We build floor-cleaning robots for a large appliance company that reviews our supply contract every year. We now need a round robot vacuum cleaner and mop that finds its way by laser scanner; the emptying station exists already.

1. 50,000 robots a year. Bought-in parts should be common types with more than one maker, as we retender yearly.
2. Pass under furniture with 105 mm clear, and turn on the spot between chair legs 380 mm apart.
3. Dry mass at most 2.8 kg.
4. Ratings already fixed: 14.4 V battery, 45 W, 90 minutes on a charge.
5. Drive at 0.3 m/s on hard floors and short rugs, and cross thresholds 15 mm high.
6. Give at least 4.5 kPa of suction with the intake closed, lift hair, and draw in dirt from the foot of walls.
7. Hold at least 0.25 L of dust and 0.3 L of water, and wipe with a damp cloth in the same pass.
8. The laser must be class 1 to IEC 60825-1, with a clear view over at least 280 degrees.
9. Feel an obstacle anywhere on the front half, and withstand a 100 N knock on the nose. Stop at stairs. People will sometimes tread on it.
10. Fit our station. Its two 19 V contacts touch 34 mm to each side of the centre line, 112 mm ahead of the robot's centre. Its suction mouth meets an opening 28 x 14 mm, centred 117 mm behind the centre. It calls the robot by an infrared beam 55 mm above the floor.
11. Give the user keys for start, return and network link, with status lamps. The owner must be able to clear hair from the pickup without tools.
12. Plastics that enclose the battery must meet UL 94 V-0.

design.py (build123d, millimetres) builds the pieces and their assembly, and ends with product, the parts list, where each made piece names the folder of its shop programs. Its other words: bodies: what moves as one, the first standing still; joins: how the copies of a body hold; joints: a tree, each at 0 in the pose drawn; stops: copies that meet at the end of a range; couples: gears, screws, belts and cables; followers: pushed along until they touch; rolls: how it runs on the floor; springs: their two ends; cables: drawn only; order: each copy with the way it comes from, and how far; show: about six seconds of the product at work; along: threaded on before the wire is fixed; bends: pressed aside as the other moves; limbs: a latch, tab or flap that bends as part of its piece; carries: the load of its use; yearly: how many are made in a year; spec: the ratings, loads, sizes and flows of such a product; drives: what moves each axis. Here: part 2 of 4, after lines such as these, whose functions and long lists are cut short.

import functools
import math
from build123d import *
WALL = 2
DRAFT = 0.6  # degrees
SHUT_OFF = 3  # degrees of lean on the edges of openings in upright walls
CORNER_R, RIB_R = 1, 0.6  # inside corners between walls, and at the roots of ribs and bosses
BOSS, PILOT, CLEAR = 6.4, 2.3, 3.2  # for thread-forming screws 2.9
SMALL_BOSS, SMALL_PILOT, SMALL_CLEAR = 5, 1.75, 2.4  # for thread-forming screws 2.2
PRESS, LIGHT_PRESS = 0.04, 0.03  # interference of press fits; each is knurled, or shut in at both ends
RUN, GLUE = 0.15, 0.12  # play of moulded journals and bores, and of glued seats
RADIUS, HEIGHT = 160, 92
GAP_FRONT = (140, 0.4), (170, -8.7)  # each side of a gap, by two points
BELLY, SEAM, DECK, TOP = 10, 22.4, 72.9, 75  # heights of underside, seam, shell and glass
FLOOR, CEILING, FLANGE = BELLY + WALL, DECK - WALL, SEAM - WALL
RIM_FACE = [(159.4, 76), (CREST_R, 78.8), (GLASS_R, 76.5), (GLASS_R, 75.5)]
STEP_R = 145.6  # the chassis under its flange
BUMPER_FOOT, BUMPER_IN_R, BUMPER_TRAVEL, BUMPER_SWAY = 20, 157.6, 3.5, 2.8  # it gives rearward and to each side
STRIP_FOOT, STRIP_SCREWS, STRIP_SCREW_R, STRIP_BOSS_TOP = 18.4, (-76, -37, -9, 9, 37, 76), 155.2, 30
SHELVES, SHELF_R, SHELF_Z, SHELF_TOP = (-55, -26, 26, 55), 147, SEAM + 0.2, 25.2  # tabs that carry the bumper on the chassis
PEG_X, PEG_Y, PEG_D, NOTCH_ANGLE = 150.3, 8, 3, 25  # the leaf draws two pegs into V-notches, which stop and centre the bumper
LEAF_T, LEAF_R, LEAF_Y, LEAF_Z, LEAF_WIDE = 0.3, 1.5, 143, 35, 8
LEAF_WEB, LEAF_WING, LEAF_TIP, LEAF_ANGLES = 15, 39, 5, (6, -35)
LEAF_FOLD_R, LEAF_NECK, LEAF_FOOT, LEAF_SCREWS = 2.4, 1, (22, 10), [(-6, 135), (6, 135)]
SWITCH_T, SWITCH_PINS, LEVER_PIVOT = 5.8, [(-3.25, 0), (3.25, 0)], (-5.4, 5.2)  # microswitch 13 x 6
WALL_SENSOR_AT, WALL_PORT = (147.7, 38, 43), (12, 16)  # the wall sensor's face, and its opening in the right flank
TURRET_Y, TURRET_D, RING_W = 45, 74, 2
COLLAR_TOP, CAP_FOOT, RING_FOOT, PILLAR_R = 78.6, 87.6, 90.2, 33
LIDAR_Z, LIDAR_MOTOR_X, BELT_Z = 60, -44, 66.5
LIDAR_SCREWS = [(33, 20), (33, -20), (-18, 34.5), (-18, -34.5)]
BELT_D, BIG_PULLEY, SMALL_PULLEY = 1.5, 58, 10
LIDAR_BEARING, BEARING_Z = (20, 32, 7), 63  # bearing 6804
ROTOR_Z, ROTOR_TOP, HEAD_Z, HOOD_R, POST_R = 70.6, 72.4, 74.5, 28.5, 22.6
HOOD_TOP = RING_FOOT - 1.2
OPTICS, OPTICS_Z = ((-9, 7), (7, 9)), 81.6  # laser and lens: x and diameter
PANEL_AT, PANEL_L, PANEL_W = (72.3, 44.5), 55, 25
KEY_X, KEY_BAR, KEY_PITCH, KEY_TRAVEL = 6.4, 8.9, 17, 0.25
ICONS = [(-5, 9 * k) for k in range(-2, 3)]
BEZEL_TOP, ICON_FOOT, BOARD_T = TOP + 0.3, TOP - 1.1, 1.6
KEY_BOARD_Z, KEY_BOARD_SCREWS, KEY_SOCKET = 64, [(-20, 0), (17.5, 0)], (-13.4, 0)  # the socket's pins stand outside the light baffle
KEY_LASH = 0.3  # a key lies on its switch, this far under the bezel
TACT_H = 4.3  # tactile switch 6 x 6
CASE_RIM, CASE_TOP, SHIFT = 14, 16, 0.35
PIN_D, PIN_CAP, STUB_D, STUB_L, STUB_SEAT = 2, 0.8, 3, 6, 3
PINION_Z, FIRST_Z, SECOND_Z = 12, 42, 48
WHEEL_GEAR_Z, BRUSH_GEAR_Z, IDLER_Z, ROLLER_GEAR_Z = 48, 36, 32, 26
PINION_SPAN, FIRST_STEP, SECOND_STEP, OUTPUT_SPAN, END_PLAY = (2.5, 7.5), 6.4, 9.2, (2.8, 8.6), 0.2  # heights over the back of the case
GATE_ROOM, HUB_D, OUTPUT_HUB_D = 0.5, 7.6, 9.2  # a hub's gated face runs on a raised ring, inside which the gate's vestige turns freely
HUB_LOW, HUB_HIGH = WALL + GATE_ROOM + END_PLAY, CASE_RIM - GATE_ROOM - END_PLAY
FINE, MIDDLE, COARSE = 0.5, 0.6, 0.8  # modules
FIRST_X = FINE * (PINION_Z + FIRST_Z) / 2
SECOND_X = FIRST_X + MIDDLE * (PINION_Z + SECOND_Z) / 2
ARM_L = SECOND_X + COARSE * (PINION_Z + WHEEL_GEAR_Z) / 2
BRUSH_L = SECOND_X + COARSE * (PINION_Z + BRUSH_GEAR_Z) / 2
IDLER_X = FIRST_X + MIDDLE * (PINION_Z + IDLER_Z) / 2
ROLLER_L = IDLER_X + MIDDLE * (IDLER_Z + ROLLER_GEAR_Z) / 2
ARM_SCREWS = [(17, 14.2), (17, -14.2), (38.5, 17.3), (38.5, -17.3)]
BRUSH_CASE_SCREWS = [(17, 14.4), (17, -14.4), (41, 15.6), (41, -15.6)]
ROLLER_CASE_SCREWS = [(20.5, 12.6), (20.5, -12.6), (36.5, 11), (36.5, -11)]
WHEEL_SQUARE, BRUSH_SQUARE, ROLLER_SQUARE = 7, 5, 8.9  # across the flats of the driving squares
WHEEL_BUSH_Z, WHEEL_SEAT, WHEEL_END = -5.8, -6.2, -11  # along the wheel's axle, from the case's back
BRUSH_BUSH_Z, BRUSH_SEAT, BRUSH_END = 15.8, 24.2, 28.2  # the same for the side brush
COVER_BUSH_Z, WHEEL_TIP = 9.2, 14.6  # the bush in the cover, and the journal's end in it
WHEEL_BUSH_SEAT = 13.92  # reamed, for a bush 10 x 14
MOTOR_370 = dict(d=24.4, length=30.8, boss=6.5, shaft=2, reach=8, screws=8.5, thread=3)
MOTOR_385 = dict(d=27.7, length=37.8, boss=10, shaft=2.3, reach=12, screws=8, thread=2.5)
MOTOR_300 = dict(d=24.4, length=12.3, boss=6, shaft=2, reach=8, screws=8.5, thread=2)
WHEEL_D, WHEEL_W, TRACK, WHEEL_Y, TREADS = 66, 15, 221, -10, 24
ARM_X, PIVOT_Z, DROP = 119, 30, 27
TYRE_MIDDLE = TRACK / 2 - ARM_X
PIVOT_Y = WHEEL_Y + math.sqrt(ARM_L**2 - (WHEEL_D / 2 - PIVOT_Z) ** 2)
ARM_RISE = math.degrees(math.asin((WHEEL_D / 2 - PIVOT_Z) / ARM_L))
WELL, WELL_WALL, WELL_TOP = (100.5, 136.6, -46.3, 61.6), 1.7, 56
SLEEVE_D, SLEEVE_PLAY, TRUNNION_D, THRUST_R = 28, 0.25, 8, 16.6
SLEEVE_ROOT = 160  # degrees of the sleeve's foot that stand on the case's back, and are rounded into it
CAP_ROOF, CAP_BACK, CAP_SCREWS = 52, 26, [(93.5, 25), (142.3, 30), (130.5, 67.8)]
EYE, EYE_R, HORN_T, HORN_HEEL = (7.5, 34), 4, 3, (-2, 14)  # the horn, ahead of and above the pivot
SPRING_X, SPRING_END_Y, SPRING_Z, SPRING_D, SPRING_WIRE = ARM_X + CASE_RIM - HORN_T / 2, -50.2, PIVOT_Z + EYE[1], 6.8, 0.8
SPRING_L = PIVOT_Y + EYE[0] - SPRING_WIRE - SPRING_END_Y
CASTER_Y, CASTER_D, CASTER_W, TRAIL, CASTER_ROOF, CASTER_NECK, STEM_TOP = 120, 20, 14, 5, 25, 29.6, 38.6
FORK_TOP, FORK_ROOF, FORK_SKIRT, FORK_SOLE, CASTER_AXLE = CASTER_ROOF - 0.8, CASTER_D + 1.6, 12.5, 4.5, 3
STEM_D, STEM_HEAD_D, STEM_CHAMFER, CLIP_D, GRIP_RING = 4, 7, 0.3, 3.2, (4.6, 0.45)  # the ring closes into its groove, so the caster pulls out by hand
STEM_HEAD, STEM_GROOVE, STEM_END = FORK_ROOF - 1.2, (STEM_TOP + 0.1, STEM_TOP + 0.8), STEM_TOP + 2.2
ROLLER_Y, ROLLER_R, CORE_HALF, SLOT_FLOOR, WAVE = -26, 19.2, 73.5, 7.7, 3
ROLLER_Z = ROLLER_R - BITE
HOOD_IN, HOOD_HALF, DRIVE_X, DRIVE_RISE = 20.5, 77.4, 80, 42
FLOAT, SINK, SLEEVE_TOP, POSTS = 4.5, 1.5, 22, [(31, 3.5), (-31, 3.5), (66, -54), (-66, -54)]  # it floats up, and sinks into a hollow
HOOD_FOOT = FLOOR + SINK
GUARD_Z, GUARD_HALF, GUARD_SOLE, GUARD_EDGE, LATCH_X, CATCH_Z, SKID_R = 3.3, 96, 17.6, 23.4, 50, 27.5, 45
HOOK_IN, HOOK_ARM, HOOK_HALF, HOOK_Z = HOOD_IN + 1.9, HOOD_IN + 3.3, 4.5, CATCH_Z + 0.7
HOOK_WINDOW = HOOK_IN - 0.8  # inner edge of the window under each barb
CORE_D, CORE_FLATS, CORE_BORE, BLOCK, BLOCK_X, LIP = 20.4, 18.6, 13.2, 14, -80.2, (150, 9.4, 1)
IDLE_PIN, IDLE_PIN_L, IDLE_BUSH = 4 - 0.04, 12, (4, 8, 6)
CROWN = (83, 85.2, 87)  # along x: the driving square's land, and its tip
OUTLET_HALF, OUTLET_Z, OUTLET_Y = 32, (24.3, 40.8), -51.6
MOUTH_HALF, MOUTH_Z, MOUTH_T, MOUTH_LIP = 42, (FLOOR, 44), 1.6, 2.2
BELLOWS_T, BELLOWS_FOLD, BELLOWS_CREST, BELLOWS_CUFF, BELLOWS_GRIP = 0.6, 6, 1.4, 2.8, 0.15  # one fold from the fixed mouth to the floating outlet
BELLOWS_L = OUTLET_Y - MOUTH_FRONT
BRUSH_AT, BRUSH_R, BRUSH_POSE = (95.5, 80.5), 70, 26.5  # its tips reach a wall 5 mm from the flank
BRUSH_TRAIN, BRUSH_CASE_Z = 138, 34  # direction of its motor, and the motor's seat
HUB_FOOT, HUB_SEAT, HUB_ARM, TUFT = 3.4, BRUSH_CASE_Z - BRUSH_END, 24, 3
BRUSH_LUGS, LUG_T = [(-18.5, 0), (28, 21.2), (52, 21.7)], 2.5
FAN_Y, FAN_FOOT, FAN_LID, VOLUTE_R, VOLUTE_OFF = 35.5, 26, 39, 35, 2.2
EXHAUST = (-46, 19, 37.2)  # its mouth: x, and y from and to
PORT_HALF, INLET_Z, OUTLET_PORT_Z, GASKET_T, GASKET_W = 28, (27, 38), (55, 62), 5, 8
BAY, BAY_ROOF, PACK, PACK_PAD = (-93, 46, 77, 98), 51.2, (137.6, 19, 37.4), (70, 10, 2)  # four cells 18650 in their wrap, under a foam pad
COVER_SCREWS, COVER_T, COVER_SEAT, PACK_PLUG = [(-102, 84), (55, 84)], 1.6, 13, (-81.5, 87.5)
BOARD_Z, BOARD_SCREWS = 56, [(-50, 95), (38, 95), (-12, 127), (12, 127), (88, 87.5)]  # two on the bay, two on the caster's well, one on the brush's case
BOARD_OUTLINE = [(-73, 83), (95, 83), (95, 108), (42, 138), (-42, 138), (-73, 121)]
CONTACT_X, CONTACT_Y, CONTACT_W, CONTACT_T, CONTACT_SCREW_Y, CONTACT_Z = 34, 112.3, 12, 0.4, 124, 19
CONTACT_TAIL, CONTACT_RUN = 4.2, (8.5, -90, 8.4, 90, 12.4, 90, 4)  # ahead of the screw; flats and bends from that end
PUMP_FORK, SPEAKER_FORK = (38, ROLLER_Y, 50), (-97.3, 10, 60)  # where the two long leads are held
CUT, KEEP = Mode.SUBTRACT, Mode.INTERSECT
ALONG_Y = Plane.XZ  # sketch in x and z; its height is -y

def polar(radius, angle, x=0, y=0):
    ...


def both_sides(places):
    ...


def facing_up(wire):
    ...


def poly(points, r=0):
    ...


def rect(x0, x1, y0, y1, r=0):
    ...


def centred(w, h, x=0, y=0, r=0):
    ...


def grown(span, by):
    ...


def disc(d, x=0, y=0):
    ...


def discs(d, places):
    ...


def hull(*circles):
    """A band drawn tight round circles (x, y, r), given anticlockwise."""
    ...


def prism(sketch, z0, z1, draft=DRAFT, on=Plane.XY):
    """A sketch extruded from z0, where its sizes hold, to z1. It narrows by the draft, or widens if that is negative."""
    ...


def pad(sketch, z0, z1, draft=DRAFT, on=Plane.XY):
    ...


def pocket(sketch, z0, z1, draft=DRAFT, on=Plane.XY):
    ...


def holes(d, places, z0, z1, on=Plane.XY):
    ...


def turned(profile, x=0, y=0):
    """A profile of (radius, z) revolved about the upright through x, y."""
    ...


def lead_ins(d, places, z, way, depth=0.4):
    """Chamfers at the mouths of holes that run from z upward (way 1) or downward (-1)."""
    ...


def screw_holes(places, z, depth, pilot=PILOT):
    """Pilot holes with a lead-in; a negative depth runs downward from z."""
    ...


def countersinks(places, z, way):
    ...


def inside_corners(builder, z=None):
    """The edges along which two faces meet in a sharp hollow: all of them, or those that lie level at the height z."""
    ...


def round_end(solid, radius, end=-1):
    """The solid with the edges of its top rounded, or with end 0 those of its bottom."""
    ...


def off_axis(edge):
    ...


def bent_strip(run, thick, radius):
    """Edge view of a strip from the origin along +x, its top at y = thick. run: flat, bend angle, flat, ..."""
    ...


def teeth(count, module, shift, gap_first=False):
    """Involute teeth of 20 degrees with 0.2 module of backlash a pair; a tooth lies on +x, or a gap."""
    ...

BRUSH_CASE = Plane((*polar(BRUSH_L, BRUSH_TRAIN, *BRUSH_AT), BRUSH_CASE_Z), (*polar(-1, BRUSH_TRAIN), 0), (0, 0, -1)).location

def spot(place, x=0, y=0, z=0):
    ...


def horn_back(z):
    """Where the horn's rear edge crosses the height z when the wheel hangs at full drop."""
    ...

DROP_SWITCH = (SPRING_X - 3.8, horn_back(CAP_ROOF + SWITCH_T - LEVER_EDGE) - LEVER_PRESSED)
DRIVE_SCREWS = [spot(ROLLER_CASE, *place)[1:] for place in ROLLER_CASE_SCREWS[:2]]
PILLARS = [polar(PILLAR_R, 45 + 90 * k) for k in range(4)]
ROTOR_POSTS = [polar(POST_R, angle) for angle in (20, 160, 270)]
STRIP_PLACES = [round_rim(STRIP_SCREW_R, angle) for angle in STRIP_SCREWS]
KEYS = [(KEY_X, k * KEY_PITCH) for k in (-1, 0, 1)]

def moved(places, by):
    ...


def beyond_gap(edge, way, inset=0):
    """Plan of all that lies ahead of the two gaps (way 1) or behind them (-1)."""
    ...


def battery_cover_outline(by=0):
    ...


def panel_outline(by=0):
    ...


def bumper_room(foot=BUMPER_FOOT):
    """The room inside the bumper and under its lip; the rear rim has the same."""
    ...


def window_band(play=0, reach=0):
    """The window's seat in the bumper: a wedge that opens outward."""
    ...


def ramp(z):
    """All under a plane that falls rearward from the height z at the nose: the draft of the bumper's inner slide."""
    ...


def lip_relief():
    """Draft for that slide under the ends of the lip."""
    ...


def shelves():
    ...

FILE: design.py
def make_bumper():
    with BuildPart() as bumper:
        add(turned([(0, BUMPER_FOOT), (RADIUS, BUMPER_FOOT), *RIM_FACE, (0, RIM_FACE[-1][1])]))
        add([bumper_room(), lip_relief()], mode=CUT)
        add(prism(beyond_gap(GAP_FRONT, 1), BUMPER_FOOT, HEIGHT), mode=KEEP)
        add(window_band(reach=1), mode=CUT)
        pocket(centred(*WALL_PORT, *WALL_SENSOR_AT[1:], 2), WALL_SENSOR_AT[0], RADIUS, -DRAFT, Plane.YZ)
        bosses = [Rot(0, 0, -angle) * hull((0, STRIP_SCREW_R, 2.3), (0, STRIP_SCREW_R + 2, 2.3)) for angle in STRIP_SCREWS]
        add([boss & ramp(STRIP_BOSS_TOP) for boss in prism(bosses, BUMPER_FOOT, STRIP_BOSS_TOP, -DRAFT)])
        add([shelf & ramp(SHELF_TOP) for shelf in prism(shelves(), SHELF_Z, SHELF_TOP, 0)])
        screw_holes(STRIP_PLACES, BUMPER_FOOT, 7.1, SMALL_PILOT)
    return bumper.part


def make_bumper_window():
    with BuildPart() as window:
        add(window_band(play=0.03))
    return window.part


def make_bumper_strip():
    """Its inner edge takes a knock on the nose to the chassis, and its two tabs one from the side."""
    inner = STEP_R + BUMPER_TRAVEL
    with BuildPart() as strip:
        add(turned([(inner, STRIP_FOOT), (RADIUS - 1.4, STRIP_FOOT), (RADIUS, STRIP_FOOT + 0.9), (RADIUS, BUMPER_FOOT), (inner, BUMPER_FOOT)]))
        add(prism(beyond_gap(GAP_FRONT, 1), STRIP_FOOT, BUMPER_FOOT, 0), mode=KEEP)
        pad([centred(6, 12, side * (STEP_R + BUMPER_SWAY + 3), PEG_Y - 2, 1) for side in (1, -1)], STRIP_FOOT, BUMPER_FOOT, 0)
        pad(discs(PEG_D, both_sides([(PEG_X, PEG_Y)])), BUMPER_FOOT, SEAM - 0.1, 0)
        countersinks(STRIP_PLACES, STRIP_FOOT, 1)
    return strip.part


def make_bumper_leaf_spring():
    wing = (LEAF_WEB, LEAF_ANGLES[0], LEAF_WING, LEAF_ANGLES[1], LEAF_TIP)
    root = LEAF_FOLD_R + LEAF_T + LEAF_NECK
    with BuildPart() as leaf:
        pad(bent_strip(wing, LEAF_T, LEAF_R), root, root + LEAF_WIDE, 0)
        mirror(about=Plane.YZ)
        pad(Pos(-LEAF_FOLD_R - LEAF_FOOT[1], 0) * bent_strip((LEAF_FOOT[1], 90, 2), LEAF_T, LEAF_FOLD_R), -LEAF_FOOT[0] / 2, LEAF_FOOT[0] / 2, 0, Plane.YZ)
        holes(SMALL_CLEAR, moved(LEAF_SCREWS, Pos(0, -LEAF_Y)), 0, LEAF_T)
    return leaf.part


def make_battery_cover():
    with BuildPart() as cover:
        pad(battery_cover_outline(), BELLY, BELLY + COVER_T, 0)
        pad(discs(8.4, COVER_SCREWS), BELLY + COVER_T, 15)
        pad([rect(x - 0.6, x + 0.6, BAY[2] + 1, BAY[3] - 1) for x in range(-80, 40, 23)], BELLY + COVER_T, FLOOR + 0.5, 0)
        pocket(discs(6, COVER_SCREWS), BELLY, COVER_SEAT)
        holes(CLEAR, COVER_SCREWS, BELLY, 15)
    return cover.part


def make_battery_pad():
    with BuildPart() as foam:
        pad(centred(*PACK_PAD[:2], r=0.5), 0, PACK_PAD[2], 0)
    return foam.part


def make_charging_contact():
    with BuildPart() as contact:
        pad(Pos(-CONTACT_TAIL, 0) * bent_strip(CONTACT_RUN, CONTACT_T, CONTACT_T), -CONTACT_W / 2, CONTACT_W / 2, 0, ALONG_Y)
        holes(CLEAR, [(0, 0)], 0, CONTACT_T)
    return contact.part


# ---------------------------------------------------------------- panel and turret
def icon_outline(by=0):
    return panel_outline(-1.9 + by) & rect(-PANEL_W, 0.1 + by, -PANEL_L, PANEL_L)


def key_outline(k, by=0, sideways=0):
    """Key -1, 0 or 1 from the rear; its opening in the bezel if by is 0."""
    y0, y1 = [(-PANEL_L, -KEY_BAR), (-KEY_BAR, KEY_BAR), (KEY_BAR, PANEL_L)][k + 1]
    return panel_outline(-1.1 + by + sideways) & rect(2 - by - sideways, PANEL_W, y0 + 0.55 - by, y1 - 0.55 + by)


def make_panel_bezel():
    foot, top = KEY_BOARD_Z + BOARD_T, BEZEL_TOP
    cells = [centred(6.6, 7.4, *place, 1) & icon_outline(-0.5) for place in ICONS]
    with BuildPart() as bezel:
        pad(panel_outline(), CEILING, top)
        pad(panel_outline(1.6) & rect(-PANEL_W, 0.6, -PANEL_L, PANEL_L), CEILING, CEILING - 1.4, 0)
        pad(panel_outline(-1.2) & rect(-PANEL_W, 0.5, -24, 24), CEILING - 1.4, foot)  # light baffle
        pocket(icon_outline(), top, ICON_FOOT, 0)
        pocket([key_outline(k) for k in (-1, 0, 1)], CEILING, top, -DRAFT)
        pocket(cells, CEILING, top - 1, -DRAFT)
        pocket(cells, CEILING, foot, -DRAFT)
    return bezel.part


def make_icon_window():
    with BuildPart() as window:
        pad(icon_outline(-0.08), ICON_FOOT, BEZEL_TOP - 0.1, 0)
    return window.part


def make_key(k):
    switch_top = KEY_BOARD_Z + BOARD_T + TACT_H
    with BuildPart() as key:
        pad(key_outline(k, -0.2), CEILING - KEY_LASH, TOP + 0.5)
        chamfer(key.edges().group_by(Axis.Z)[-1], 0.3)
        pad(key_outline(k, -0.2, 1), CEILING - KEY_LASH, switch_top - KEY_LASH, 0)
        pocket(key_outline(k, -1.3), switch_top - KEY_LASH, TOP - 0.9)
        pad(disc(2.4, *KEYS[k + 1]), switch_top, TOP - 0.8, -DRAFT)
    return key.part


def make_start_key():
    return make_key(-1)


def make_home_key():
    return make_key(0)


def make_link_key():
    return make_key(1)


def key_board_outline():
    return [(-14, -23), (14, -23), (14, -4.5), (21.5, -4.5), (21.5, 4.5), (14, 4.5), (14, 24), (-14, 24),
            (-14, 14), (-17, 14), (-17, 4.5), (-24, 4.5), (-24, -4.5), (-17, -4.5), (-17, -14), (-14, -14)]


def make_key_board():
    with BuildPart() as board:
        pad(poly(key_board_outline(), 1), 0, BOARD_T, 0)
        holes(SMALL_CLEAR, KEY_BOARD_SCREWS, 0, BOARD_T)
    return board.part


def make_main_board():
    with BuildPart() as board:
        pad(poly(BOARD_OUTLINE, 2), 0, BOARD_T, 0)
        holes(SMALL_CLEAR, BOARD_SCREWS, 0, BOARD_T)
    return board.part


def make_turret_collar():
    r = TURRET_D / 2 - 0.3
    with BuildPart() as collar:
        add(turned([(r - 1.4, DECK), (r, DECK), (r - 0.1, COLLAR_TOP - 1), (r - 1.1, COLLAR_TOP), (HOOD_R + 1.4, COLLAR_TOP), (HOOD_R + 1.4, COLLAR_TOP - WALL), (r - 1.5, COLLAR_TOP - WALL)]))
        pad(discs(5.8, PILLARS), DECK, COLLAR_TOP - 1, -DRAFT)
        pocket(discs(SMALL_CLEAR, PILLARS), COLLAR_TOP, DECK, -DRAFT)
    return collar.part


def make_turret_cap():
    r, top_r = TURRET_D / 2, TURRET_D / 2 - RING_W
    with BuildPart() as cap:
        add(turned([(0, HEIGHT), (top_r, HEIGHT), (top_r, RING_FOOT), (r - 0.1, RING_FOOT), (r, CAP_FOOT), (top_r - 0.4, CAP_FOOT), (top_r - 1.8, RING_FOOT), (0, RING_FOOT)]))
        pad(discs(4.6, PILLARS), COLLAR_TOP, RING_FOOT + 0.2, -DRAFT)
        screw_holes(PILLARS, COLLAR_TOP, 11, SMALL_PILOT)
    return cap.part


def make_turret_ring():
    r, inner = TURRET_D / 2, TURRET_D / 2 - RING_W + 0.03
    with BuildPart() as ring:
        add(turned([(inner, RING_FOOT), (r, RING_FOOT), (r, RING_FOOT + 1), (inner + 0.4, HEIGHT), (inner, HEIGHT)]))
    return ring.part


# ---------------------------------------------------------------- lidar
def lidar_outline(by=0):
    return hull((0, 0, 34 + by), (LIDAR_MOTOR_X, 0, 15 + by))


def motor_screws(motor, x=0):
    return [(x, motor["screws"]), (x, -motor["screws"])]

def make_lidar_base():
    floor, hub, top = LIDAR_Z + WALL, LIDAR_BEARING[0], BEARING_Z + LIDAR_BEARING[2]
    seat, shoulder, relief = (hub - GLUE) / 2, hub / 2 + 1.8, BEARING_Z - 0.7  # a round groove, so that the bearing lies on its shoulder
    with BuildPart() as base:
        pad(lidar_outline(), LIDAR_Z, CEILING - 2.2)
        pocket(lidar_outline(-1.8), floor, CEILING, -DRAFT)
        fillet(inside_corners(base), CORNER_R)
        pad([hull((x, y, 4), (0.7 * x, 0.7 * y, 4)) for x, y in LIDAR_SCREWS], LIDAR_Z, floor, 0)
        add(turned([(0, floor), (shoulder, floor), (shoulder, BEARING_Z), (seat + 1.1, BEARING_Z), (seat + 1.05, relief), (seat, relief), (seat - 0.08, top), (0, top)]))
        fillet(inside_corners(base, relief), 0.5)
        chamfer(base.edges().group_by(Axis.Z)[-1], 0.4)
        pad([Rot(0, 0, 24 * k) * centred(1.2, 6 if k else 3, POST_R, 0) for k in range(15)], floor, floor + 4)  # angle teeth; the short one marks zero
        fillet(inside_corners(base, floor).filter_by(lambda edge: off_axis(edge) < HOOD_R), RIB_R)
        pocket(disc(hub - 5), LIDAR_Z, CEILING)
        holes(CLEAR, LIDAR_SCREWS, LIDAR_Z, floor)
        holes(MOTOR_300["boss"] + 0.1, [(LIDAR_MOTOR_X, 0)], LIDAR_Z, floor)
        holes(2.2, motor_screws(MOTOR_300, LIDAR_MOTOR_X), LIDAR_Z, floor)
    return base.part


def groove(d):
    """A pulley's rim from below upward, for the round belt."""
    r = d / 2
    return [(r + 0.9, BELT_Z - 2.2), (r + 0.9, BELT_Z - 1.3), (r - BELT_D / 2, BELT_Z - 0.45), (r - BELT_D / 2, BELT_Z + 0.45), (r + 0.9, BELT_Z + 1.3), (r + 0.9, BELT_Z + 2.2)]


def make_lidar_rotor():
    top, seat, seat_top = ROTOR_TOP, (LIDAR_BEARING[1] + GLUE) / 2, BEARING_Z + LIDAR_BEARING[2]
    relief = seat_top + 0.7  # a round groove, so that the bearing lies on its shoulder
    with BuildPart() as rotor:
        add(turned([(5, top), (5, ROTOR_Z), (seat - 4, ROTOR_Z), (seat - 2.5, seat_top), (seat - 1.2, seat_top), (seat - 1.15, relief), (seat, relief),
                    (seat + 0.07, BEARING_Z + 0.4), (seat + 0.4, BEARING_Z), (seat + 1.8, BEARING_Z), (seat + 1.9, ROTOR_Z),
                    (26.3, ROTOR_Z), (26.4, BELT_Z - 2.2), *groove(BIG_PULLEY), (HOOD_R + 0.1, BELT_Z + 2.6), (HOOD_R, top)]))
        fillet(inside_corners(rotor, ROTOR_Z).filter_by(lambda edge: edge.radius > seat), CORNER_R)
        fillet(inside_corners(rotor, relief).filter_by(lambda edge: seat - 2 < edge.radius < seat + 1), 0.5)
        pad(discs(SMALL_BOSS, ROTOR_POSTS), top, HEAD_Z)
        fillet(inside_corners(rotor).filter_by(lambda edge: off_axis(edge) > seat + 1), RIB_R)
        pocket(discs(SMALL_CLEAR, ROTOR_POSTS), HEAD_Z, ROTOR_Z, -DRAFT)
        pocket(centred(5.6, 6.6, 0, POST_R - 0.2), ROTOR_Z - CORNER_R, top, 0)  # for the optical fork
    return rotor.part


def make_lidar_pulley():
    bore = MOTOR_300["shaft"] / 2 - PRESS / 2
    with BuildPart() as pulley:
        add(turned([(bore, BELT_Z - 3.6), (2.4, BELT_Z - 3.6), (2.4, BELT_Z - 2.2), *groove(SMALL_PULLEY), (bore, BELT_Z + 2.2)]))
    return pulley.part


def hood_room():
    return round_end(prism(disc(2 * HOOD_R - 3), ROTOR_TOP, HOOD_TOP - 1.5), CORNER_R)


def make_lidar_hood():
    with BuildPart() as hood:
        pad(disc(2 * HOOD_R), ROTOR_TOP, HOOD_TOP)
        chamfer(hood.edges().group_by(Axis.Z)[-1], 0.6)
        add(hood_room(), mode=CUT)
        pad(discs(4.6, ROTOR_POSTS), HEAD_Z + 1.2, HOOD_TOP - 1, -DRAFT)
        fillet(inside_corners(hood), RIB_R)
        screw_holes(ROTOR_POSTS, HEAD_Z + 1.2, 11.8, SMALL_PILOT)
        pocket([disc(d + 1, x, OPTICS_Z) for x, d in OPTICS], -20, -HOOD_R - 1, -DRAFT, ALONG_Y)
    return hood.part


def make_ranging_head():
    top = HEAD_Z + 1.2
    with BuildPart() as head:
        pad(disc(52), HEAD_Z, top, 0)
        pad([rect(-15, 15, -8, 17, 2), centred(7, 7, -9, -15), centred(5, 4, 10, -15)], top, top + 10.8, 0)
        pocket(rect(-15, 15, -20, -9), top + 1.5, HEIGHT, 0)
        pad([disc(d, x, OPTICS_Z) for x, d in OPTICS], -16, -23.5, 0, ALONG_Y)
        pocket([disc(d - 2, x, OPTICS_Z) for x, d in OPTICS], -22, -24, 0, ALONG_Y)
        pad(disc(8), HEAD_Z, ROTOR_Z - 1, 0)  # coil and data lamp
        pad(centred(4.6, 5.6, 0, POST_R), HEAD_Z, LIDAR_Z + 4, 0)  # optical fork
        pocket(centred(5, 2.6, 0, POST_R), LIDAR_Z, LIDAR_Z + 7, 0)
        holes(SMALL_CLEAR, ROTOR_POSTS, HEAD_Z, top)
    return head.part


def make_lidar_link():
    with BuildPart() as link:
        pad(disc(26), LIDAR_Z, LIDAR_Z - 1.2, 0)
        pad(disc(LIDAR_BEARING[0] - 5 - GLUE), LIDAR_Z, ROTOR_Z - 2)  # coil and data receiver
        holes(4, [(0, 0)], ROTOR_Z - 4, ROTOR_Z)
        pad(centred(8, 4, 0, 10), LIDAR_Z - 1.2, LIDAR_Z - 3.8, 0)
    return link.part


def make_lidar_belt():
    path = hull((0, 0, BIG_PULLEY / 2), (LIDAR_MOTOR_X, 0, SMALL_PULLEY / 2)).outer_wire()
    with BuildPart() as belt:
        with BuildSketch(Plane(path @ 0, z_dir=path % 0)):
            Circle(BELT_D / 2)
        sweep(path=path)
    return belt.part


# ---------------------------------------------------------------- gears and their cases
def make_pinion(shaft=2):
    with BuildPart() as pinion:
        pad(teeth(PINION_Z, FINE, SHIFT), *PINION_SPAN, 0)
        holes(shaft - PRESS, [(0, 0)], *PINION_SPAN)
        lead_ins(shaft - PRESS, [(0, 0)], PINION_SPAN[0], 1, 0.2)
    return pinion.part


def make_roller_pinion():
    return make_pinion(MOTOR_385["shaft"])


def make_first_gear():
    with BuildPart() as gear:
        pad(teeth(FIRST_Z, FINE, -SHIFT, True), 3, FIRST_STEP, 0)
        pad(teeth(PINION_Z, MIDDLE, SHIFT), FIRST_STEP, CASE_RIM - END_PLAY, 0)
        pocket(disc(15.6) - disc(HUB_D), 3, 4.4, 0)
        pad(disc(HUB_D), 3, HUB_LOW, 0)
        holes(PIN_D + RUN, [(0, 0)], WALL, CASE_RIM)
    return gear.part


def make_second_gear():
    with BuildPart() as gear:
        pad(teeth(PINION_Z, COARSE, SHIFT), WALL + END_PLAY, SECOND_STEP, 0)
        pad(teeth(SECOND_Z, MIDDLE, -SHIFT, True), SECOND_STEP, 13.2, 0)
        pocket(disc(23), 13.2, 11.2, 0)
        pad(disc(HUB_D), 11.2, HUB_HIGH, 0)
        holes(PIN_D + RUN, [(0, 0)], WALL, CASE_RIM)
    return gear.part


def make_idler_gear():
    with BuildPart() as gear:
        pad(teeth(IDLER_Z, MIDDLE, -SHIFT, True), SECOND_STEP, 13.2, 0)
        pocket(disc(13.6), 13.2, 11.2, 0)
        pad(disc(HUB_D), 11.2, HUB_HIGH, 0)
        pad(disc(4.2), SECOND_STEP, WALL + END_PLAY)
        holes(PIN_D + RUN, [(0, 0)], WALL, CASE_RIM)
    return gear.part


def make_wheel_gear():
    with BuildPart() as gear:
        pad(teeth(WHEEL_GEAR_Z, COARSE, -SHIFT, True), *OUTPUT_SPAN, 0)
        pocket(disc(30.6), OUTPUT_SPAN[0], 5.6, 0)
        pocket(disc(30.6), OUTPUT_SPAN[1], 7.6, 0)
        pad(disc(12.4), 5.6, 4.4, 0)
        pad(disc(10 - RUN), 4.4, WHEEL_SEAT)
        pad(centred(WHEEL_SQUARE, WHEEL_SQUARE, r=1), WHEEL_SEAT, WHEEL_END)
        pad(disc(8.6), 7.6, COVER_BUSH_Z - END_PLAY, 0)
        pad(disc(6 - RUN), COVER_BUSH_Z - END_PLAY, WHEEL_TIP)
        screw_holes([(0, 0)], WHEEL_END, 9)
        pocket(disc(3.2), WHEEL_TIP, WHEEL_END + 9)
    return gear.part


def make_brush_gear():
    with BuildPart() as gear:
        pad(teeth(BRUSH_GEAR_Z, COARSE, -SHIFT, True), *OUTPUT_SPAN, 0)
        pocket(disc(21.4), OUTPUT_SPAN[0], 4.8, 0)
        pocket(disc(21.4), OUTPUT_SPAN[1], 6.8, 0)
        pad(disc(OUTPUT_HUB_D), 4.8, HUB_LOW, 0)
        pad(disc(8.4), 6.8, BRUSH_BUSH_Z - END_PLAY)  # its shoulder rides on the bush
        pad(disc(7 - RUN), BRUSH_BUSH_Z - END_PLAY, BRUSH_SEAT)
        pad(centred(BRUSH_SQUARE, BRUSH_SQUARE, r=0.8), BRUSH_SEAT, BRUSH_END)
        screw_holes([(0, 0)], BRUSH_END, -8, SMALL_PILOT)
        pocket(disc(STUB_D + RUN + 0.05), WALL, BRUSH_END - 8)
    return gear.part


def roller_square(by=0):
    return Rot(0, 0, 45) * centred(ROLLER_SQUARE + by, ROLLER_SQUARE + by, r=1.2)


def make_roller_gear():
    with BuildPart() as gear:
        pad(teeth(ROLLER_GEAR_Z, MIDDLE, SHIFT), 9, 12.8, 0)
        pad(disc(15.6), 9, 5 + END_PLAY)  # its shoulder rides on the bush
        pad(disc(14 - RUN), 5 + END_PLAY, 0.3)
        pad(disc(OUTPUT_HUB_D), 12.8, HUB_HIGH, 0)
        pocket(roller_square(0.32), 0, 10.4)
        holes(STUB_D + RUN, [(0, 0)], 10.4, CASE_TOP)
    return gear.part


def arm_outline(by=0):
    return hull((0, 0, 14.5 + by), (ARM_L, 0, 22.5 + by))


def brush_case_outline(by=0):
    return hull((0, 0, 14.5 + by), (SECOND_X, 0, 17.5 + by), (BRUSH_L, 0, 17.5 + by), (SECOND_X, 0, 17.5 + by))


def roller_case_outline(by=0):
    return hull((0, 0, 15.5 + by), (ROLLER_L, 0, 11.6 + by))


def thrust_ring(d, x, z, way):
    pad(disc(d, x, 0) - disc(d - 1.8, x, 0), z, z + way * GATE_ROOM, 0)


def gear_case(outline, screws, pins, motor):
    """The features that all three cases share: tub, screw bosses, motor seat and pin holes."""
    pad(outline(), CASE_RIM, 0)
    add(round_end(prism(outline(-WALL), CASE_RIM, WALL), CORNER_R, 0), mode=CUT)
    pad(discs(SMALL_BOSS, screws), CASE_RIM, 0, 0.2 + DRAFT)
    add([prism(disc(SMALL_BOSS, *place), CASE_RIM, 0, -DRAFT) & prism(outline(-1), CASE_RIM, 1) for place in screws])
    screw_holes(screws, CASE_RIM, -CASE_RIM, SMALL_PILOT)
    holes(motor["boss"] + 0.1, [(0, 0)], 0, WALL)
    holes(motor["thread"] + 0.2, motor_screws(motor), 0, WALL)
    holes(PIN_D - LIGHT_PRESS, [(x, 0) for x in pins], 0, WALL)
    thrust_ring(HUB_D, pins[0], WALL, 1)


def pin_sockets(pins):
    """Blind holes in a cover, which keep the gears' pins in."""
    places = [(x, 0) for x in pins]
    pad(discs(4.4, places), CASE_TOP, CASE_TOP + PIN_CAP, 0)
    holes(PIN_D + 0.04, places, CASE_RIM, CASE_TOP)
    lead_ins(PIN_D + 0.04, places, CASE_RIM, 1, 0.3)
    thrust_ring(HUB_D, pins[1], CASE_RIM, -1)


def pin_caps():
    """They close the pins' holes in a case's back; the first stands clear of the motor."""
    pad([disc(3.2, FIRST_X + 0.7, 0), disc(4.4, SECOND_X, 0)], 0, -PIN_CAP, 0)


def stub_socket(x, mouth, way):
    """A blind hole with its boss, for the short pin that steadies an output gear."""
    pad(disc(7, x, 0), mouth + way * WALL, mouth + way * (STUB_SEAT + PIN_CAP), 0)
    holes(STUB_D - PRESS, [(x, 0)], mouth, mouth + way * STUB_SEAT)
    lead_ins(STUB_D - PRESS, [(x, 0)], mouth, way, 0.2)
    thrust_ring(OUTPUT_HUB_D, x, mouth, -way)


def gear_cover(outline, screws, pins):
    pad(outline() + discs(SMALL_BOSS + 1, screws), CASE_RIM, CASE_TOP, 0)
    pad((outline(-WALL - 0.15) - outline(-WALL - 1.35)) & rect(-20, 2, -20, 20), CASE_RIM, CASE_RIM - 1.5, 0)  # spigot
    countersinks(screws, CASE_TOP, -1)
    pin_sockets(pins)


def make_right_wheel_arm():
    front, back = EYE[0] + EYE_R, EYE[0] - EYE_R
    horn = poly([HORN_HEEL, (HORN_HEEL[0], 5), (front, 5), (front, EYE[1]), (back, EYE[1]), (back, EYE[1] - EYE_R)]) + disc(2 * EYE_R, *EYE) - disc(2.2, back + 3.4, EYE[1])
    horn += poly([(-10, 15.6), (0, 0), (14, -3), (15.1, 1), (front, 17), (0, 19)])  # gussets spread its root along the rim
    saddle = WELL[0] + 0.7 - ARM_X
    with BuildPart() as arm:
        gear_case(arm_outline, ARM_SCREWS, (FIRST_X, SECOND_X), MOTOR_370)
        pad(Rot(0, 0, 180 + ARM_RISE) * horn - arm_outline(-1), CASE_RIM, CASE_RIM - HORN_T, 0)
        # the motor's sleeve is the inner journal
        add(turned([(12.35, 0), (SLEEVE_D / 2 + 0.34, 0), (SLEEVE_D / 2 + 0.15, saddle), (SLEEVE_D / 2, saddle), (SLEEVE_D / 2 - 0.05, saddle - 4), (12.6, saddle - 4)]))
        toe = SLEEVE_D / 2 + 0.3 + RIB_R
        root = rect(SLEEVE_D / 2, toe, -RIB_R, 0) - disc(2 * RIB_R, toe, -RIB_R)
        add(Rot(0, 0, -SLEEVE_ROOT / 2) * Solid.revolve(ALONG_Y * root.face(), SLEEVE_ROOT, Axis.Z))
        fins = prism([rect(-0.9, 0.9, side * 13.4, side * THRUST_R) for side in (1, -1)], CASE_RIM, saddle)
        add(fins)  # their ends bear on the saddle and keep the tyre off its well
        pin_caps()
        pad(disc(18, ARM_L, 0), 0, WHEEL_BUSH_Z)
        pad(disc(18, ARM_L, 0), WALL, WHEEL_BUSH_Z + 10, 0)
        fillet((inside_corners(arm, 0) + inside_corners(arm, WALL)).filter_by(lambda edge: edge.is_closed and edge.radius > SMALL_BOSS), RIB_R)
        holes(WHEEL_BUSH_SEAT, [(ARM_L, 0)], WHEEL_BUSH_Z, WHEEL_BUSH_Z + 10)
        lead_ins(WHEEL_BUSH_SEAT, [(ARM_L, 0)], WHEEL_BUSH_Z + 10, -1)
    return arm.part


def make_arm_cover():
    with BuildPart() as cover:
        pad(arm_outline(), CASE_RIM, CASE_TOP, 0)
        pad((arm_outline(-WALL - 0.15) - arm_outline(-WALL - 1.35)) & rect(-20, 2, -20, 20), CASE_RIM, CASE_RIM - 1.5, 0)  # spigot
        pad(disc(12), CASE_TOP, WELL[1] - 0.55 - ARM_X, 0)
        pad(disc(TRUNNION_D), CASE_TOP, WELL[1] + 2.4 - ARM_X)
        pocket(disc(4.4), CASE_RIM, CASE_TOP + 2.4)
        pad(disc(13.6, ARM_L, 0), CASE_RIM, COVER_BUSH_Z)
        pad(disc(13.6, ARM_L, 0), CASE_TOP, CASE_TOP + PIN_CAP, 0)  # closes the bush's seat
        pocket(disc(10 - 2 * PRESS, ARM_L, 0), COVER_BUSH_Z + 6, COVER_BUSH_Z, -DRAFT)
        lead_ins(10, [(ARM_L, 0)], COVER_BUSH_Z, 1)
        countersinks(ARM_SCREWS, CASE_TOP, -1)
        pin_sockets((FIRST_X, SECOND_X))
    return cover.part


def make_left_wheel_arm():
    return mirror(make_right_wheel_arm(), Plane.XZ)


def cap_outline(by=0):
    return rect(*grown((WELL[0] + 0.3, WELL[1] - 0.3, 20, WELL[3] - 0.3), WALL + 0.2 + by), 4.8 + by) & rect(0, RADIUS, CAP_BACK + by, 70)


def cap_body():
    """Its open back leans."""
    return prism(cap_outline(), PIVOT_Z, CAP_ROOF) & prism(rect(0, RADIUS, CAP_BACK, RADIUS), PIVOT_Z, CAP_ROOF, SHUT_OFF)


def cap_bearings():
    """The bores of which the cap has the upper halves."""
    return [prism(disc(d, PIVOT_Y, PIVOT_Z), x0, x1, 0, Plane.YZ) for d, x0, x1 in ((SLEEVE_D + SLEEVE_PLAY, WELL[0] - 8, WELL[0] + 2), (TRUNNION_D + 0.2, WELL[1] - 2, WELL[1] + 4))]


def make_right_wheel_cap():
    slot = (SPRING_X - HORN_T / 2 - 0.6, SPRING_X + HORN_T / 2 + 0.6, horn_back(CAP_ROOF), PIVOT_Y + EYE[0] + EYE_R + 0.02)
    with BuildPart() as cap:
        add(cap_body())
        pad([hull((*place, 3.3), (*root, 3)) for place, root in zip(CAP_SCREWS, ((101, 29), (137, 30), (129, 61)))], PIVOT_Z, PIVOT_Z + WALL, 0)
        add(round_end(prism(cap_outline(-WALL - 0.2), PIVOT_Z, CAP_ROOF - WALL), CORNER_R), mode=CUT)
        add(cap_bearings(), mode=CUT)
        pocket(rect(*slot), CAP_ROOF - WALL, CAP_ROOF, 0)  # its ends stop the horn
        pad(rect(slot[0] - 1.5, slot[1] + 1.5, slot[3], slot[3] + 4.4), CAP_ROOF, CAP_ROOF + 2.5)
        holes(CLEAR, CAP_SCREWS, PIVOT_Z, PIVOT_Z + WALL)
        pad(discs(1.9, moved(SWITCH_PINS, Pos(*DROP_SWITCH))), CAP_ROOF, CAP_ROOF + 3, 0)
    return cap.part


def make_left_wheel_cap():
    return mirror(make_right_wheel_cap(), Plane.YZ)


def make_wheel_hub():
    """In the gear case's coordinates, about the axle."""
    outer, web = TRACK / 2 + WHEEL_W / 2 - ARM_X - 1.5, WHEEL_END - WALL
    inner, r = outer - WHEEL_W + 3, WHEEL_D / 2 - 4
    with BuildPart() as hub:
        add(turned([(0, web), (r - 1.9, web), (r - 1.8, inner), (r - 0.05, inner), (r, WHEEL_END - 1), (r - 0.15, outer), (r - 1.8, outer), (r - 1.9, WHEEL_END), (0, WHEEL_END)]))
        pad(disc(13), WHEEL_END, WHEEL_SEAT - 0.1)
        pad(disc(23) - disc(19.4), WHEEL_END, outer)  # dust lip round the bush's boss
        fillet(inside_corners(hub), CORNER_R)
        pad([Rot(0, 0, 60 * k) * rect(5, r - 1, -0.7, 0.7) for k in range(6)] + [disc(11) - disc(8)], web, inner, 0)
        pocket(centred(WHEEL_SQUARE, WHEEL_SQUARE, r=0.9), WHEEL_END, WHEEL_SEAT, -DRAFT)
        holes(CLEAR, [(0, 0)], web, WHEEL_END)
    return hub.part


def make_tyre():
    r, step = WHEEL_D / 2, 360 / TREADS
    with BuildPart() as tyre:
        for way in (1, -1):
            grooves = [Rot(0, 0, step * (k + way / 4)) * poly([(r - 1.8, -1.1), (r + 1, -1.7), (r + 1, 1.7), (r - 1.8, 1.1)]) for k in range(TREADS)]
            pad(disc(WHEEL_D) - grooves, TYRE_MIDDLE, TYRE_MIDDLE + way * WHEEL_W / 2)
        pocket(disc(WHEEL_D - 11), TYRE_MIDDLE - WHEEL_W, TYRE_MIDDLE + WHEEL_W, 0)
        add(make_wheel_hub(), mode=CUT)
    return tyre.part


def make_wheel_spring():
    loop, bore = SPRING_D - SPRING_WIRE, SPRING_D - 2 * SPRING_WIRE
    slot = lambda d: hull((0, loop / 2, d / 2), (0, SPRING_L - loop / 2, d / 2))
    with BuildPart() as spring:
        pad((slot(SPRING_D - 0.1) - slot(bore + 0.1)) & rect(-SPRING_D, SPRING_D, 0, SPRING_L), -0.3, 0.3, 0, ALONG_Y)
        pad(disc(SPRING_D) - disc(bore), loop, SPRING_L - loop, 0)
    return spring.part


# ---------------------------------------------------------------- caster
def make_caster_fork():
    """Its cheeks are skids that lift the wheel onto a threshold."""
    cheek = [(-13.2, FORK_ROOF + 1), (-13, FORK_SKIRT), (-TRAIL - 4, FORK_SOLE), (4, FORK_SOLE), (13, BELLY + 0.6), (13.2, FORK_ROOF + 1)]
    with BuildPart() as fork:
        pad(disc(35.6), FORK_SKIRT, FORK_TOP)
        pocket(disc(32.4), FORK_SKIRT, FORK_ROOF)
        for side in (1, -1):
            add(prism(poly(cheek), side * 6, side * 12, 0, Plane.YZ) & prism(centred(2.5, 40, side * (CASTER_W / 2 + 1.55), 0), FORK_ROOF + 1, FORK_SOLE - 1))
        pad(disc(8), FORK_TOP, CASTER_NECK - 0.02)
        holes(STEM_D - PRESS, [(0, 0)], FORK_ROOF, CASTER_NECK)
        holes(CASTER_AXLE - PRESS, [(-TRAIL, CASTER_D / 2)], -12, 12, Plane.YZ)
    return fork.part


def make_caster_wheel():
    r, half = CASTER_D / 2, CASTER_W / 2
    with BuildPart() as wheel:
        with BuildSketch(Plane.XZ):
            with BuildLine():
                crown = ThreePointArc((r - 1.6, -half), (r, 0), (r - 1.6, half))
                Polyline(crown @ 1, (r - 3.2, half), (r - 3.3, 1), (3.3, 1), (3.2, half), (1.6, half), (1.6, -half), (3.2, -half), (3.3, -1), (r - 3.3, -1), (r - 3.2, -half), crown @ 0)
            make_face()
        revolve(axis=Axis.Z)
    return wheel.part


def make_caster_stem():
    r, head = STEM_D / 2, STEM_HEAD_D / 2
    with BuildPart() as stem:
        add(turned([(0, STEM_HEAD), (head, STEM_HEAD), (head, FORK_ROOF), (r, FORK_ROOF), (r, STEM_END - STEM_CHAMFER), (r - STEM_CHAMFER, STEM_END), (0, STEM_END)]))
        pocket(disc(STEM_HEAD_D) - disc(CLIP_D), *STEM_GROOVE, 0)  # for the grip ring
    return stem.part


# ---------------------------------------------------------------- side brush
def make_brush_gear_case():
    post, top = spot(BRUSH_CASE.inverse(), *BOARD_SCREWS[4])[:2], BRUSH_CASE_Z - BOARD_Z
    with BuildPart() as case:
        gear_case(brush_case_outline, BRUSH_CASE_SCREWS, (FIRST_X, SECOND_X), MOTOR_300)
        pad([hull((*lug, 3.6), (0.8 * lug[0] if lug[0] < 0 else lug[0], 0.75 * lug[1], 3.6)) - brush_case_outline(-1) for lug in BRUSH_LUGS], CASE_RIM, CASE_RIM - LUG_T, 0)
        holes(CLEAR, BRUSH_LUGS, CASE_RIM - LUG_T, CASE_RIM)
        pin_caps()
        stub_socket(BRUSH_L, WALL, -1)
        # a post for the main board
        pad(disc(SMALL_BOSS, *post), top, 0, -DRAFT)
        screw_holes([post], top, 8, SMALL_PILOT)
        pocket(disc(2.6, *post), WALL, top + 8)
    return case.part


def make_brush_gear_cover():
    neck = BRUSH_BUSH_Z + 8
    with BuildPart() as cover:
        gear_cover(brush_case_outline, BRUSH_CASE_SCREWS, (FIRST_X, SECOND_X))
        pad(disc(14.2, BRUSH_L, 0), CASE_TOP, neck)
        pocket(disc(10 - 2 * PRESS, BRUSH_L, 0), BRUSH_BUSH_Z, neck, -DRAFT)
        lead_ins(10, [(BRUSH_L, 0)], neck, -1)
        holes(8.8, [(BRUSH_L, 0)], CASE_RIM, BRUSH_BUSH_Z)
    return cover.part


def hub_arms(start, half):
    return [Rot(0, 0, 120 * k) * rect(start, HUB_ARM, -half, half) for k in range(3)]


def tuft_channels():
    return prism(hub_arms(7, TUFT / 2 + 0.04), HUB_FOOT, HUB_FOOT + TUFT, 0)


def hub_arm_bodies():
    return [prism(arm, HUB_FOOT, HUB_FOOT + TUFT + 1.3) & prism(end, HUB_FOOT, HUB_FOOT + 2 * TUFT, SHUT_OFF) for arm, end in zip(hub_arms(8, 2.8), hub_arms(0, 5))]


def make_side_brush_hub():
    top, seat = BRUSH_CASE_Z - BRUSH_SEAT - END_PLAY, HUB_SEAT
    with BuildPart() as hub:
        add(turned([(0, HUB_FOOT), (13, HUB_FOOT), (12.8, HUB_FOOT + 2), (8, top), (0, top)]))
        add(hub_arm_bodies())
        add(turned([(5.4, HUB_FOOT), (11.2, HUB_FOOT), (11, HUB_FOOT + 1.4), (7.2, top - 1.7), (5.5, top - 1.7)]), mode=CUT)
        add(tuft_channels(), mode=CUT)
        pocket(Rot(0, 0, BRUSH_TRAIN - BRUSH_POSE) * centred(BRUSH_SQUARE, BRUSH_SQUARE, r=0.7), seat, top, -DRAFT)
        holes(4.8, [(0, 0)], HUB_FOOT, seat - 1.2)
        holes(SMALL_CLEAR, [(0, 0)], HUB_FOOT, seat)
    return hub.part


def make_bristle_tuft():
    with BuildPart() as tuft:
        pad(rect(10, HUB_ARM + 0.5, -TUFT / 2, TUFT / 2), HUB_FOOT, HUB_FOOT + TUFT, 0)
        for k in range(6):
            across, high = k / 2.5 - 1, 0.7 * (-1) ** k
            root, tip = Vector(HUB_ARM, 0.95 * across, HUB_FOOT + TUFT / 2 + high), Vector(BRUSH_R, 2.6 * across, 0.66 + 0.42 * high)
            add(Solid.make_cylinder(0.36, (tip - root).length, Plane(root, z_dir=tip - root)))
    return tuft.part


# ---------------------------------------------------------------- roller
def arch(r):
    """Section of the roller's housing, in y and z."""
    left, right = polar(r, 179, ROLLER_Y, ROLLER_Z), polar(r, 1, ROLLER_Y, ROLLER_Z)
    foot = [left, (left[0] - 0.13, HOOD_FOOT), (right[0] + 0.13, HOOD_FOOT), right]
    return facing_up(Wire([Edge.make_three_point_arc(right, (ROLLER_Y, ROLLER_Z + r), left), *Wire.make_polygon(foot, close=False).edges()]))


def housing_body(inset=0):
    half = HOOD_HALF + WALL + 0.4 - inset * 1.2
    body = prism(arch(HOOD_IN + WALL - inset), -half - 1, half + 1, 0, Plane.YZ) & prism(centred(2 * half, 100, 0, ROLLER_Y), HOOD_FOOT, 50)
    ends = [edge for edge in body.edges() if abs(edge.center().X) > half - 1 and edge.center().Z > HOOD_FOOT + 1]
    return body.solid().fillet(CORNER_R, ends) if inset else body


def housing_pockets():
    """What is hollowed out of the housing from below: the roller's room, its necks' slots and the bearing block's seat."""
    return [housing_body(WALL), *(prism(rect(0, x, ROLLER_Y - half, ROLLER_Y + half), HOOD_FOOT, ROLLER_Z + half) for x, half in ((BLOCK_X, 5.8), (HOOD_HALF + 5, 6.4))),
            prism(rect(BLOCK_X - 6.5, BLOCK_X + 0.3, ROLLER_Y - BLOCK / 2 - 0.2, ROLLER_Y + BLOCK / 2 + 0.2), HOOD_FOOT, ROLLER_Z + BLOCK / 2 + 0.1)]


def drive_plate():
    """The housing's right end, which carries the gear case."""
    plate = [(ROLLER_Y - 20, HOOD_FOOT), (ROLLER_Y - 19.8, 24), (-21, 47.3), (-13.5, 47.3), (4, 27.8), (4.2, HOOD_FOOT)]
    return prism(poly(plate), HOOD_HALF - 2, DRIVE_X, 0, Plane.YZ) & prism(rect(HOOD_HALF - 0.3, DRIVE_X + 5, -60, 20), HOOD_FOOT, 50)


def outlet_outline(by=0):
    return rect(*grown((-OUTLET_HALF, OUTLET_HALF, *OUTLET_Z), by), 2.5 + by)


def make_roller_housing():
    with BuildPart() as housing:
        add(housing_body())
        add(drive_plate())
        pad(rect(BLOCK_X - 8.8, -HOOD_HALF - 1, ROLLER_Y - BLOCK / 2 - 2.2, ROLLER_Y + BLOCK / 2 + 2.2, 1), HOOD_FOOT, ROLLER_Z + BLOCK / 2 + 2.1)
        fillet(inside_corners(housing).filter_by_position(Axis.X, -RADIUS, HOOD_HALF), RIB_R)
        pad(outlet_outline(), -ROLLER_Y, -OUTLET_Y, DRAFT, ALONG_Y)
        pad([centred(12, 2 * HOOD_IN + 5.4, x, ROLLER_Y) for x in (-LATCH_X, LATCH_X)], HOOD_FOOT, CATCH_Z)
        pad([centred(2, 8, x, y - math.copysign(6, y - ROLLER_Y)) for x, y in POSTS], HOOD_FOOT, SLEEVE_TOP - 2)
        pad(discs(10.8, POSTS), HOOD_FOOT, SLEEVE_TOP)
        pad([centred(1.4, 5, PUMP_FORK[0] + x, PUMP_FORK[1]) for x in (-2.2, 2.2)], PUMP_FORK[2] + 3, ROLLER_Z + HOOD_IN + 0.5, -DRAFT)
        add(housing_pockets(), mode=CUT)
        pocket(rect(-OUTLET_HALF + 2.6, OUTLET_HALF - 2.6, OUTLET_Z[0] + 2.4, OUTLET_Z[1] - 2.6, 2), -OUTLET_Y, -ROLLER_Y + 4, DRAFT, ALONG_Y)
        pocket(discs(BOSS + 0.75, POSTS), HOOD_FOOT, SLEEVE_TOP)
        holes(SMALL_CLEAR, DRIVE_SCREWS, HOOD_HALF - 1, DRIVE_X, Plane.YZ)
    return housing.part


def bellows_body(inset=0):
    """The bellows' outer body, along z from the mouth frame; with an inset, the room in it."""
    neck = BELLOWS_T - 0.27 - BELLOWS_GRIP - inset  # the outlet has narrowed by its draft
    run = (BELLOWS_L - BELLOWS_T - BELLOWS_CREST) / 2
    shift = inset * math.tan(math.atan2(BELLOWS_FOLD, run) / 2)
    near, far, crest = BELLOWS_T + shift, BELLOWS_L - shift, neck + BELLOWS_FOLD
    rings = [(0, neck), (near, neck), (near + run, crest), (far - run, crest), (far, neck), (BELLOWS_L + BELLOWS_CUFF, neck)]
    return Solid.make_loft([(Pos(0, 0, z) * outlet_outline(by)).outer_wire() for z, by in rings], ruled=True)

def make_bellows():
    with BuildPart() as bellows:
        add(bellows_body())
        pad(outlet_outline(2.6), 0, BELLOWS_T, 0)  # flange
        add(bellows_body(BELLOWS_T), mode=CUT)
    return bellows.part


def make_mouth_frame():
    port = (-PORT_HALF, PORT_HALF, *INLET_Z)
    with BuildPart() as frame:
        pad(rect(-MOUTH_HALF, MOUTH_HALF, *MOUTH_Z, 1), 0, MOUTH_T, 0)
        pad(rect(*grown(port, WALL), 2 + WALL), MOUTH_T, MOUTH_T + MOUTH_LIP, 0)  # a narrow lip sinks into the bin's gasket
        pocket(rect(*port, 2), 0, MOUTH_T + MOUTH_LIP)
    return frame.part


def make_roller_gear_case():
    with BuildPart() as case:
        gear_case(roller_case_outline, ROLLER_CASE_SCREWS, (FIRST_X, IDLER_X), MOTOR_385)
        pad(disc(21.4, ROLLER_L, 0), WALL, 5, 0)
        pocket(disc(18 - 2 * PRESS, ROLLER_L, 0), 0, 5, -DRAFT)
        lead_ins(18, [(ROLLER_L, 0)], 5, -1)
    return case.part


def make_roller_gear_cover():
    with BuildPart() as cover:
        gear_cover(roller_case_outline, ROLLER_CASE_SCREWS, (FIRST_X, IDLER_X))
        stub_socket(ROLLER_L, CASE_RIM, 1)
    return cover.part


def wave_y(x):
    return WAVE * math.cos(2 * math.pi * x / CORE_HALF)


def wavy(thick, half):
    """A band of two waves along the roller."""
    xs = [half * k / 12 for k in range(-12, 13)]
    sides = [Edge.make_spline([(x, wave_y(x) + side * thick / 2, 0) for x in xs]) for side in (1, -1)]
    return facing_up(Wire([*sides, Edge.make_line(sides[0] @ 0, sides[1] @ 0), Edge.make_line(sides[0] @ 1, sides[1] @ 1)]))


def roller_bore(side):
    """Its mouth is chamfered, to clear the radius at the spigot's root."""
    end = side * CORE_HALF
    return prism(disc(CORE_BORE), end, 0, DRAFT, Plane.YZ) + prism(disc(CORE_BORE + 2 * RIB_R), end, end - side, 45, Plane.YZ)


def make_roller_core():
    with BuildPart() as core:
        pad(disc(CORE_D) & centred(CORE_FLATS, CORE_FLATS), -CORE_HALF, CORE_HALF, 0, Plane.YZ)
        add([roller_bore(1), roller_bore(-1)], mode=CUT)
        add([Rot(90 * k, 0, 0) * prism(wavy(1.7, CORE_HALF - 1.5), SLOT_FLOOR, CORE_D, 0) for k in range(4)], mode=CUT)
    return core.part


def make_roller_vane():
    with BuildPart() as vane:
        pad(wavy(1.6, CORE_HALF - 1.6), SLOT_FLOOR, ROLLER_R - 0.4, 0)
    return vane.part


def make_bristle_row():
    with BuildPart() as row:
        pad(wavy(1.6, CORE_HALF - 1.6), SLOT_FLOOR, 10.6, 0)
        pad(discs(1.4, [(x, wave_y(x)) for x in range(-68, 69, 4)]), 10.5, ROLLER_R, -5)
    return row.part


def roller_end(neck):
    """Spigot, hair shield and neck of both ends of the roller; z runs outward from the core's end."""
    pad(disc(CORE_BORE - 0.1), 0, -6)
    pad(disc(28), 0, 1.5, 0)
    pad(disc(9.6), 1.5, neck)
    add(round_end(prism(disc(9.4), -6, -0.4), RIB_R), mode=CUT)


def make_roller_drive_end():
    """Its square is crowned, so that the roller can be tilted in and out."""
    neck, (land, shoulder, tip) = DRIVE_X - CORE_HALF - 0.8, (x - CORE_HALF for x in CROWN)
    with BuildPart() as end:
        roller_end(neck)
        pad(disc(12.4), 1.5, 2.2, 0)
        pad(roller_square(), land, neck, 10)
        pad(roller_square(), land, shoulder, 0)
        pad(roller_square(), shoulder, tip, 12)
        fillet([edge for z in (0, 1.5, 2.2) for edge in inside_corners(end, z)], RIB_R)
        add(round_end(prism(disc(5), -0.4, tip - 2), RIB_R), mode=CUT)
    return end.part


def make_roller_idle_end():
    neck = -BLOCK_X - CORE_HALF - 0.2
    with BuildPart() as end:
        roller_end(neck)
        fillet(inside_corners(end, 0) + inside_corners(end, 1.5), RIB_R)
        pad(disc(6.4), -0.4, -1.2, 0)
        holes(IDLE_PIN - PRESS, [(0, 0)], neck, neck - IDLE_PIN_L / 2)
        lead_ins(IDLE_PIN - PRESS, [(0, 0)], neck, -1, 0.3)
    return end.part


def make_bearing_block():
    with BuildPart() as block:
        pad(centred(BLOCK, BLOCK, r=2), 0, 6)
        pocket(disc(IDLE_BUSH[1] - 2 * PRESS), 6, 0, -DRAFT)
        lead_ins(IDLE_BUSH[1], [(0, 0)], 0, 1)
    return block.part


def guard_hooks():
    """Places of the four latches; each looks inward along its -y."""
    return [Pos(x, ROLLER_Y) * Rot(0, 0, turn) for x in (-LATCH_X, LATCH_X) for turn in (0, 180)]


def trough(low, top, z):
    """Section of the guard, by its half widths at the height z and at the housing's foot."""
    return poly([(ROLLER_Y - top, HOOD_FOOT), (ROLLER_Y - low, z), (ROLLER_Y + low, z), (ROLLER_Y + top, HOOD_FOOT)])


def guard_body():
    return prism(trough(GUARD_SOLE, GUARD_EDGE, GUARD_Z), -100, 100, 0, Plane.YZ) & prism(rect(-GUARD_HALF, GUARD_HALF, -60, 10), HOOD_FOOT, GUARD_Z)


def make_roller_guard():
    """Its barbs slope both ways: it is pushed on, and pulled off by the edge of its window."""
    barb = [(HOOK_ARM + 0.1, HOOK_Z + 3), (HOOK_IN, HOOK_Z + 0.4), (HOOK_IN, HOOK_Z), (HOOK_ARM - 0.15, HOOK_Z - 1.25)]
    root = HOOD_FOOT - 3
    hook = poly([(HOOK_ARM, root), (HOOK_ARM + 1.6, root), (HOOK_ARM + 1.6, HOOD_FOOT), (HOOK_ARM + 1.2, HOOK_Z + 3), *barb, (HOOK_ARM, HOOD_FOOT)])
    skid = disc(2 * SKID_R, ROLLER_Y, SKID_R) & rect(ROLLER_Y - GUARD_SOLE, ROLLER_Y + GUARD_SOLE, -1, GUARD_Z)
    with BuildPart() as guard:
        add(guard_body())
        pocket(trough(16.5, HOOD_IN, GUARD_Z + WALL), 1 - GUARD_HALF, GUARD_HALF + 1, 0, Plane.YZ)
        for x, top in ((HOOD_HALF + 1.1, HOOD_FOOT), (-HOOD_HALF - 1.1, HOOD_FOOT), (BLOCK_X - 3.6, ROLLER_Z - BLOCK / 2 - 0.2), (1.1 - GUARD_HALF, HOOD_FOOT)):  # end walls; one carries the bearing block
            add(prism(trough(17, HOOD_IN + 1, GUARD_Z + 1), -100, 100, 0, Plane.YZ) & prism(centred(1.8, 60, x, ROLLER_Y), top, GUARD_Z, -DRAFT))
        fillet(inside_corners(guard), 0.8)
        for side in (1, -1):
            pocket(centred(4, 11.6, side * (HOOD_HALF + 1.1), ROLLER_Y), HOOD_FOOT, ROLLER_Z - 5.8, 0)  # for the roller's neck
            add(prism(skid, -100, 100, 0, Plane.YZ) & prism(centred(2.4, 60, side * (HOOD_HALF + 4), ROLLER_Y), GUARD_Z, -1))
        pocket(centred(2 * HOOD_HALF - 1, 31, 0, ROLLER_Y, 1), GUARD_Z, GUARD_Z + WALL + 1, 0)
        for place in guard_hooks():
            pad(place * rect(-7.5, 7.5, HOOD_IN + 0.5, HOOK_ARM + 1.6), HOOD_FOOT, root, 0)
            add(place * (prism(hook, -8, 8, 0, Plane.YZ) & prism(centred(2 * HOOK_HALF, 60), HOOD_FOOT, HOOK_Z + 4, SHUT_OFF).fuse(prism(centred(2 * HOOK_HALF, 60), HOOD_FOOT, 8, 0))))
            pocket(place * rect(-HOOK_HALF, HOOK_HALF, HOOK_WINDOW, HOOK_ARM), GUARD_Z, HOOD_FOOT, 0)
    return guard.part


def make_floor_lip():
    with BuildPart() as lip:
        pad(centred(*LIP[:2], r=0.5), 0, LIP[2], 0)
    return lip.part


# ---------------------------------------------------------------- fan
def volute_outline(by=0):
    x, y0, y1 = EXHAUST
    return disc(2 * (VOLUTE_R + by), 0, VOLUTE_OFF) + rect(x - (by == 0), -2, y0 - by, y1 - 0.2 + by)
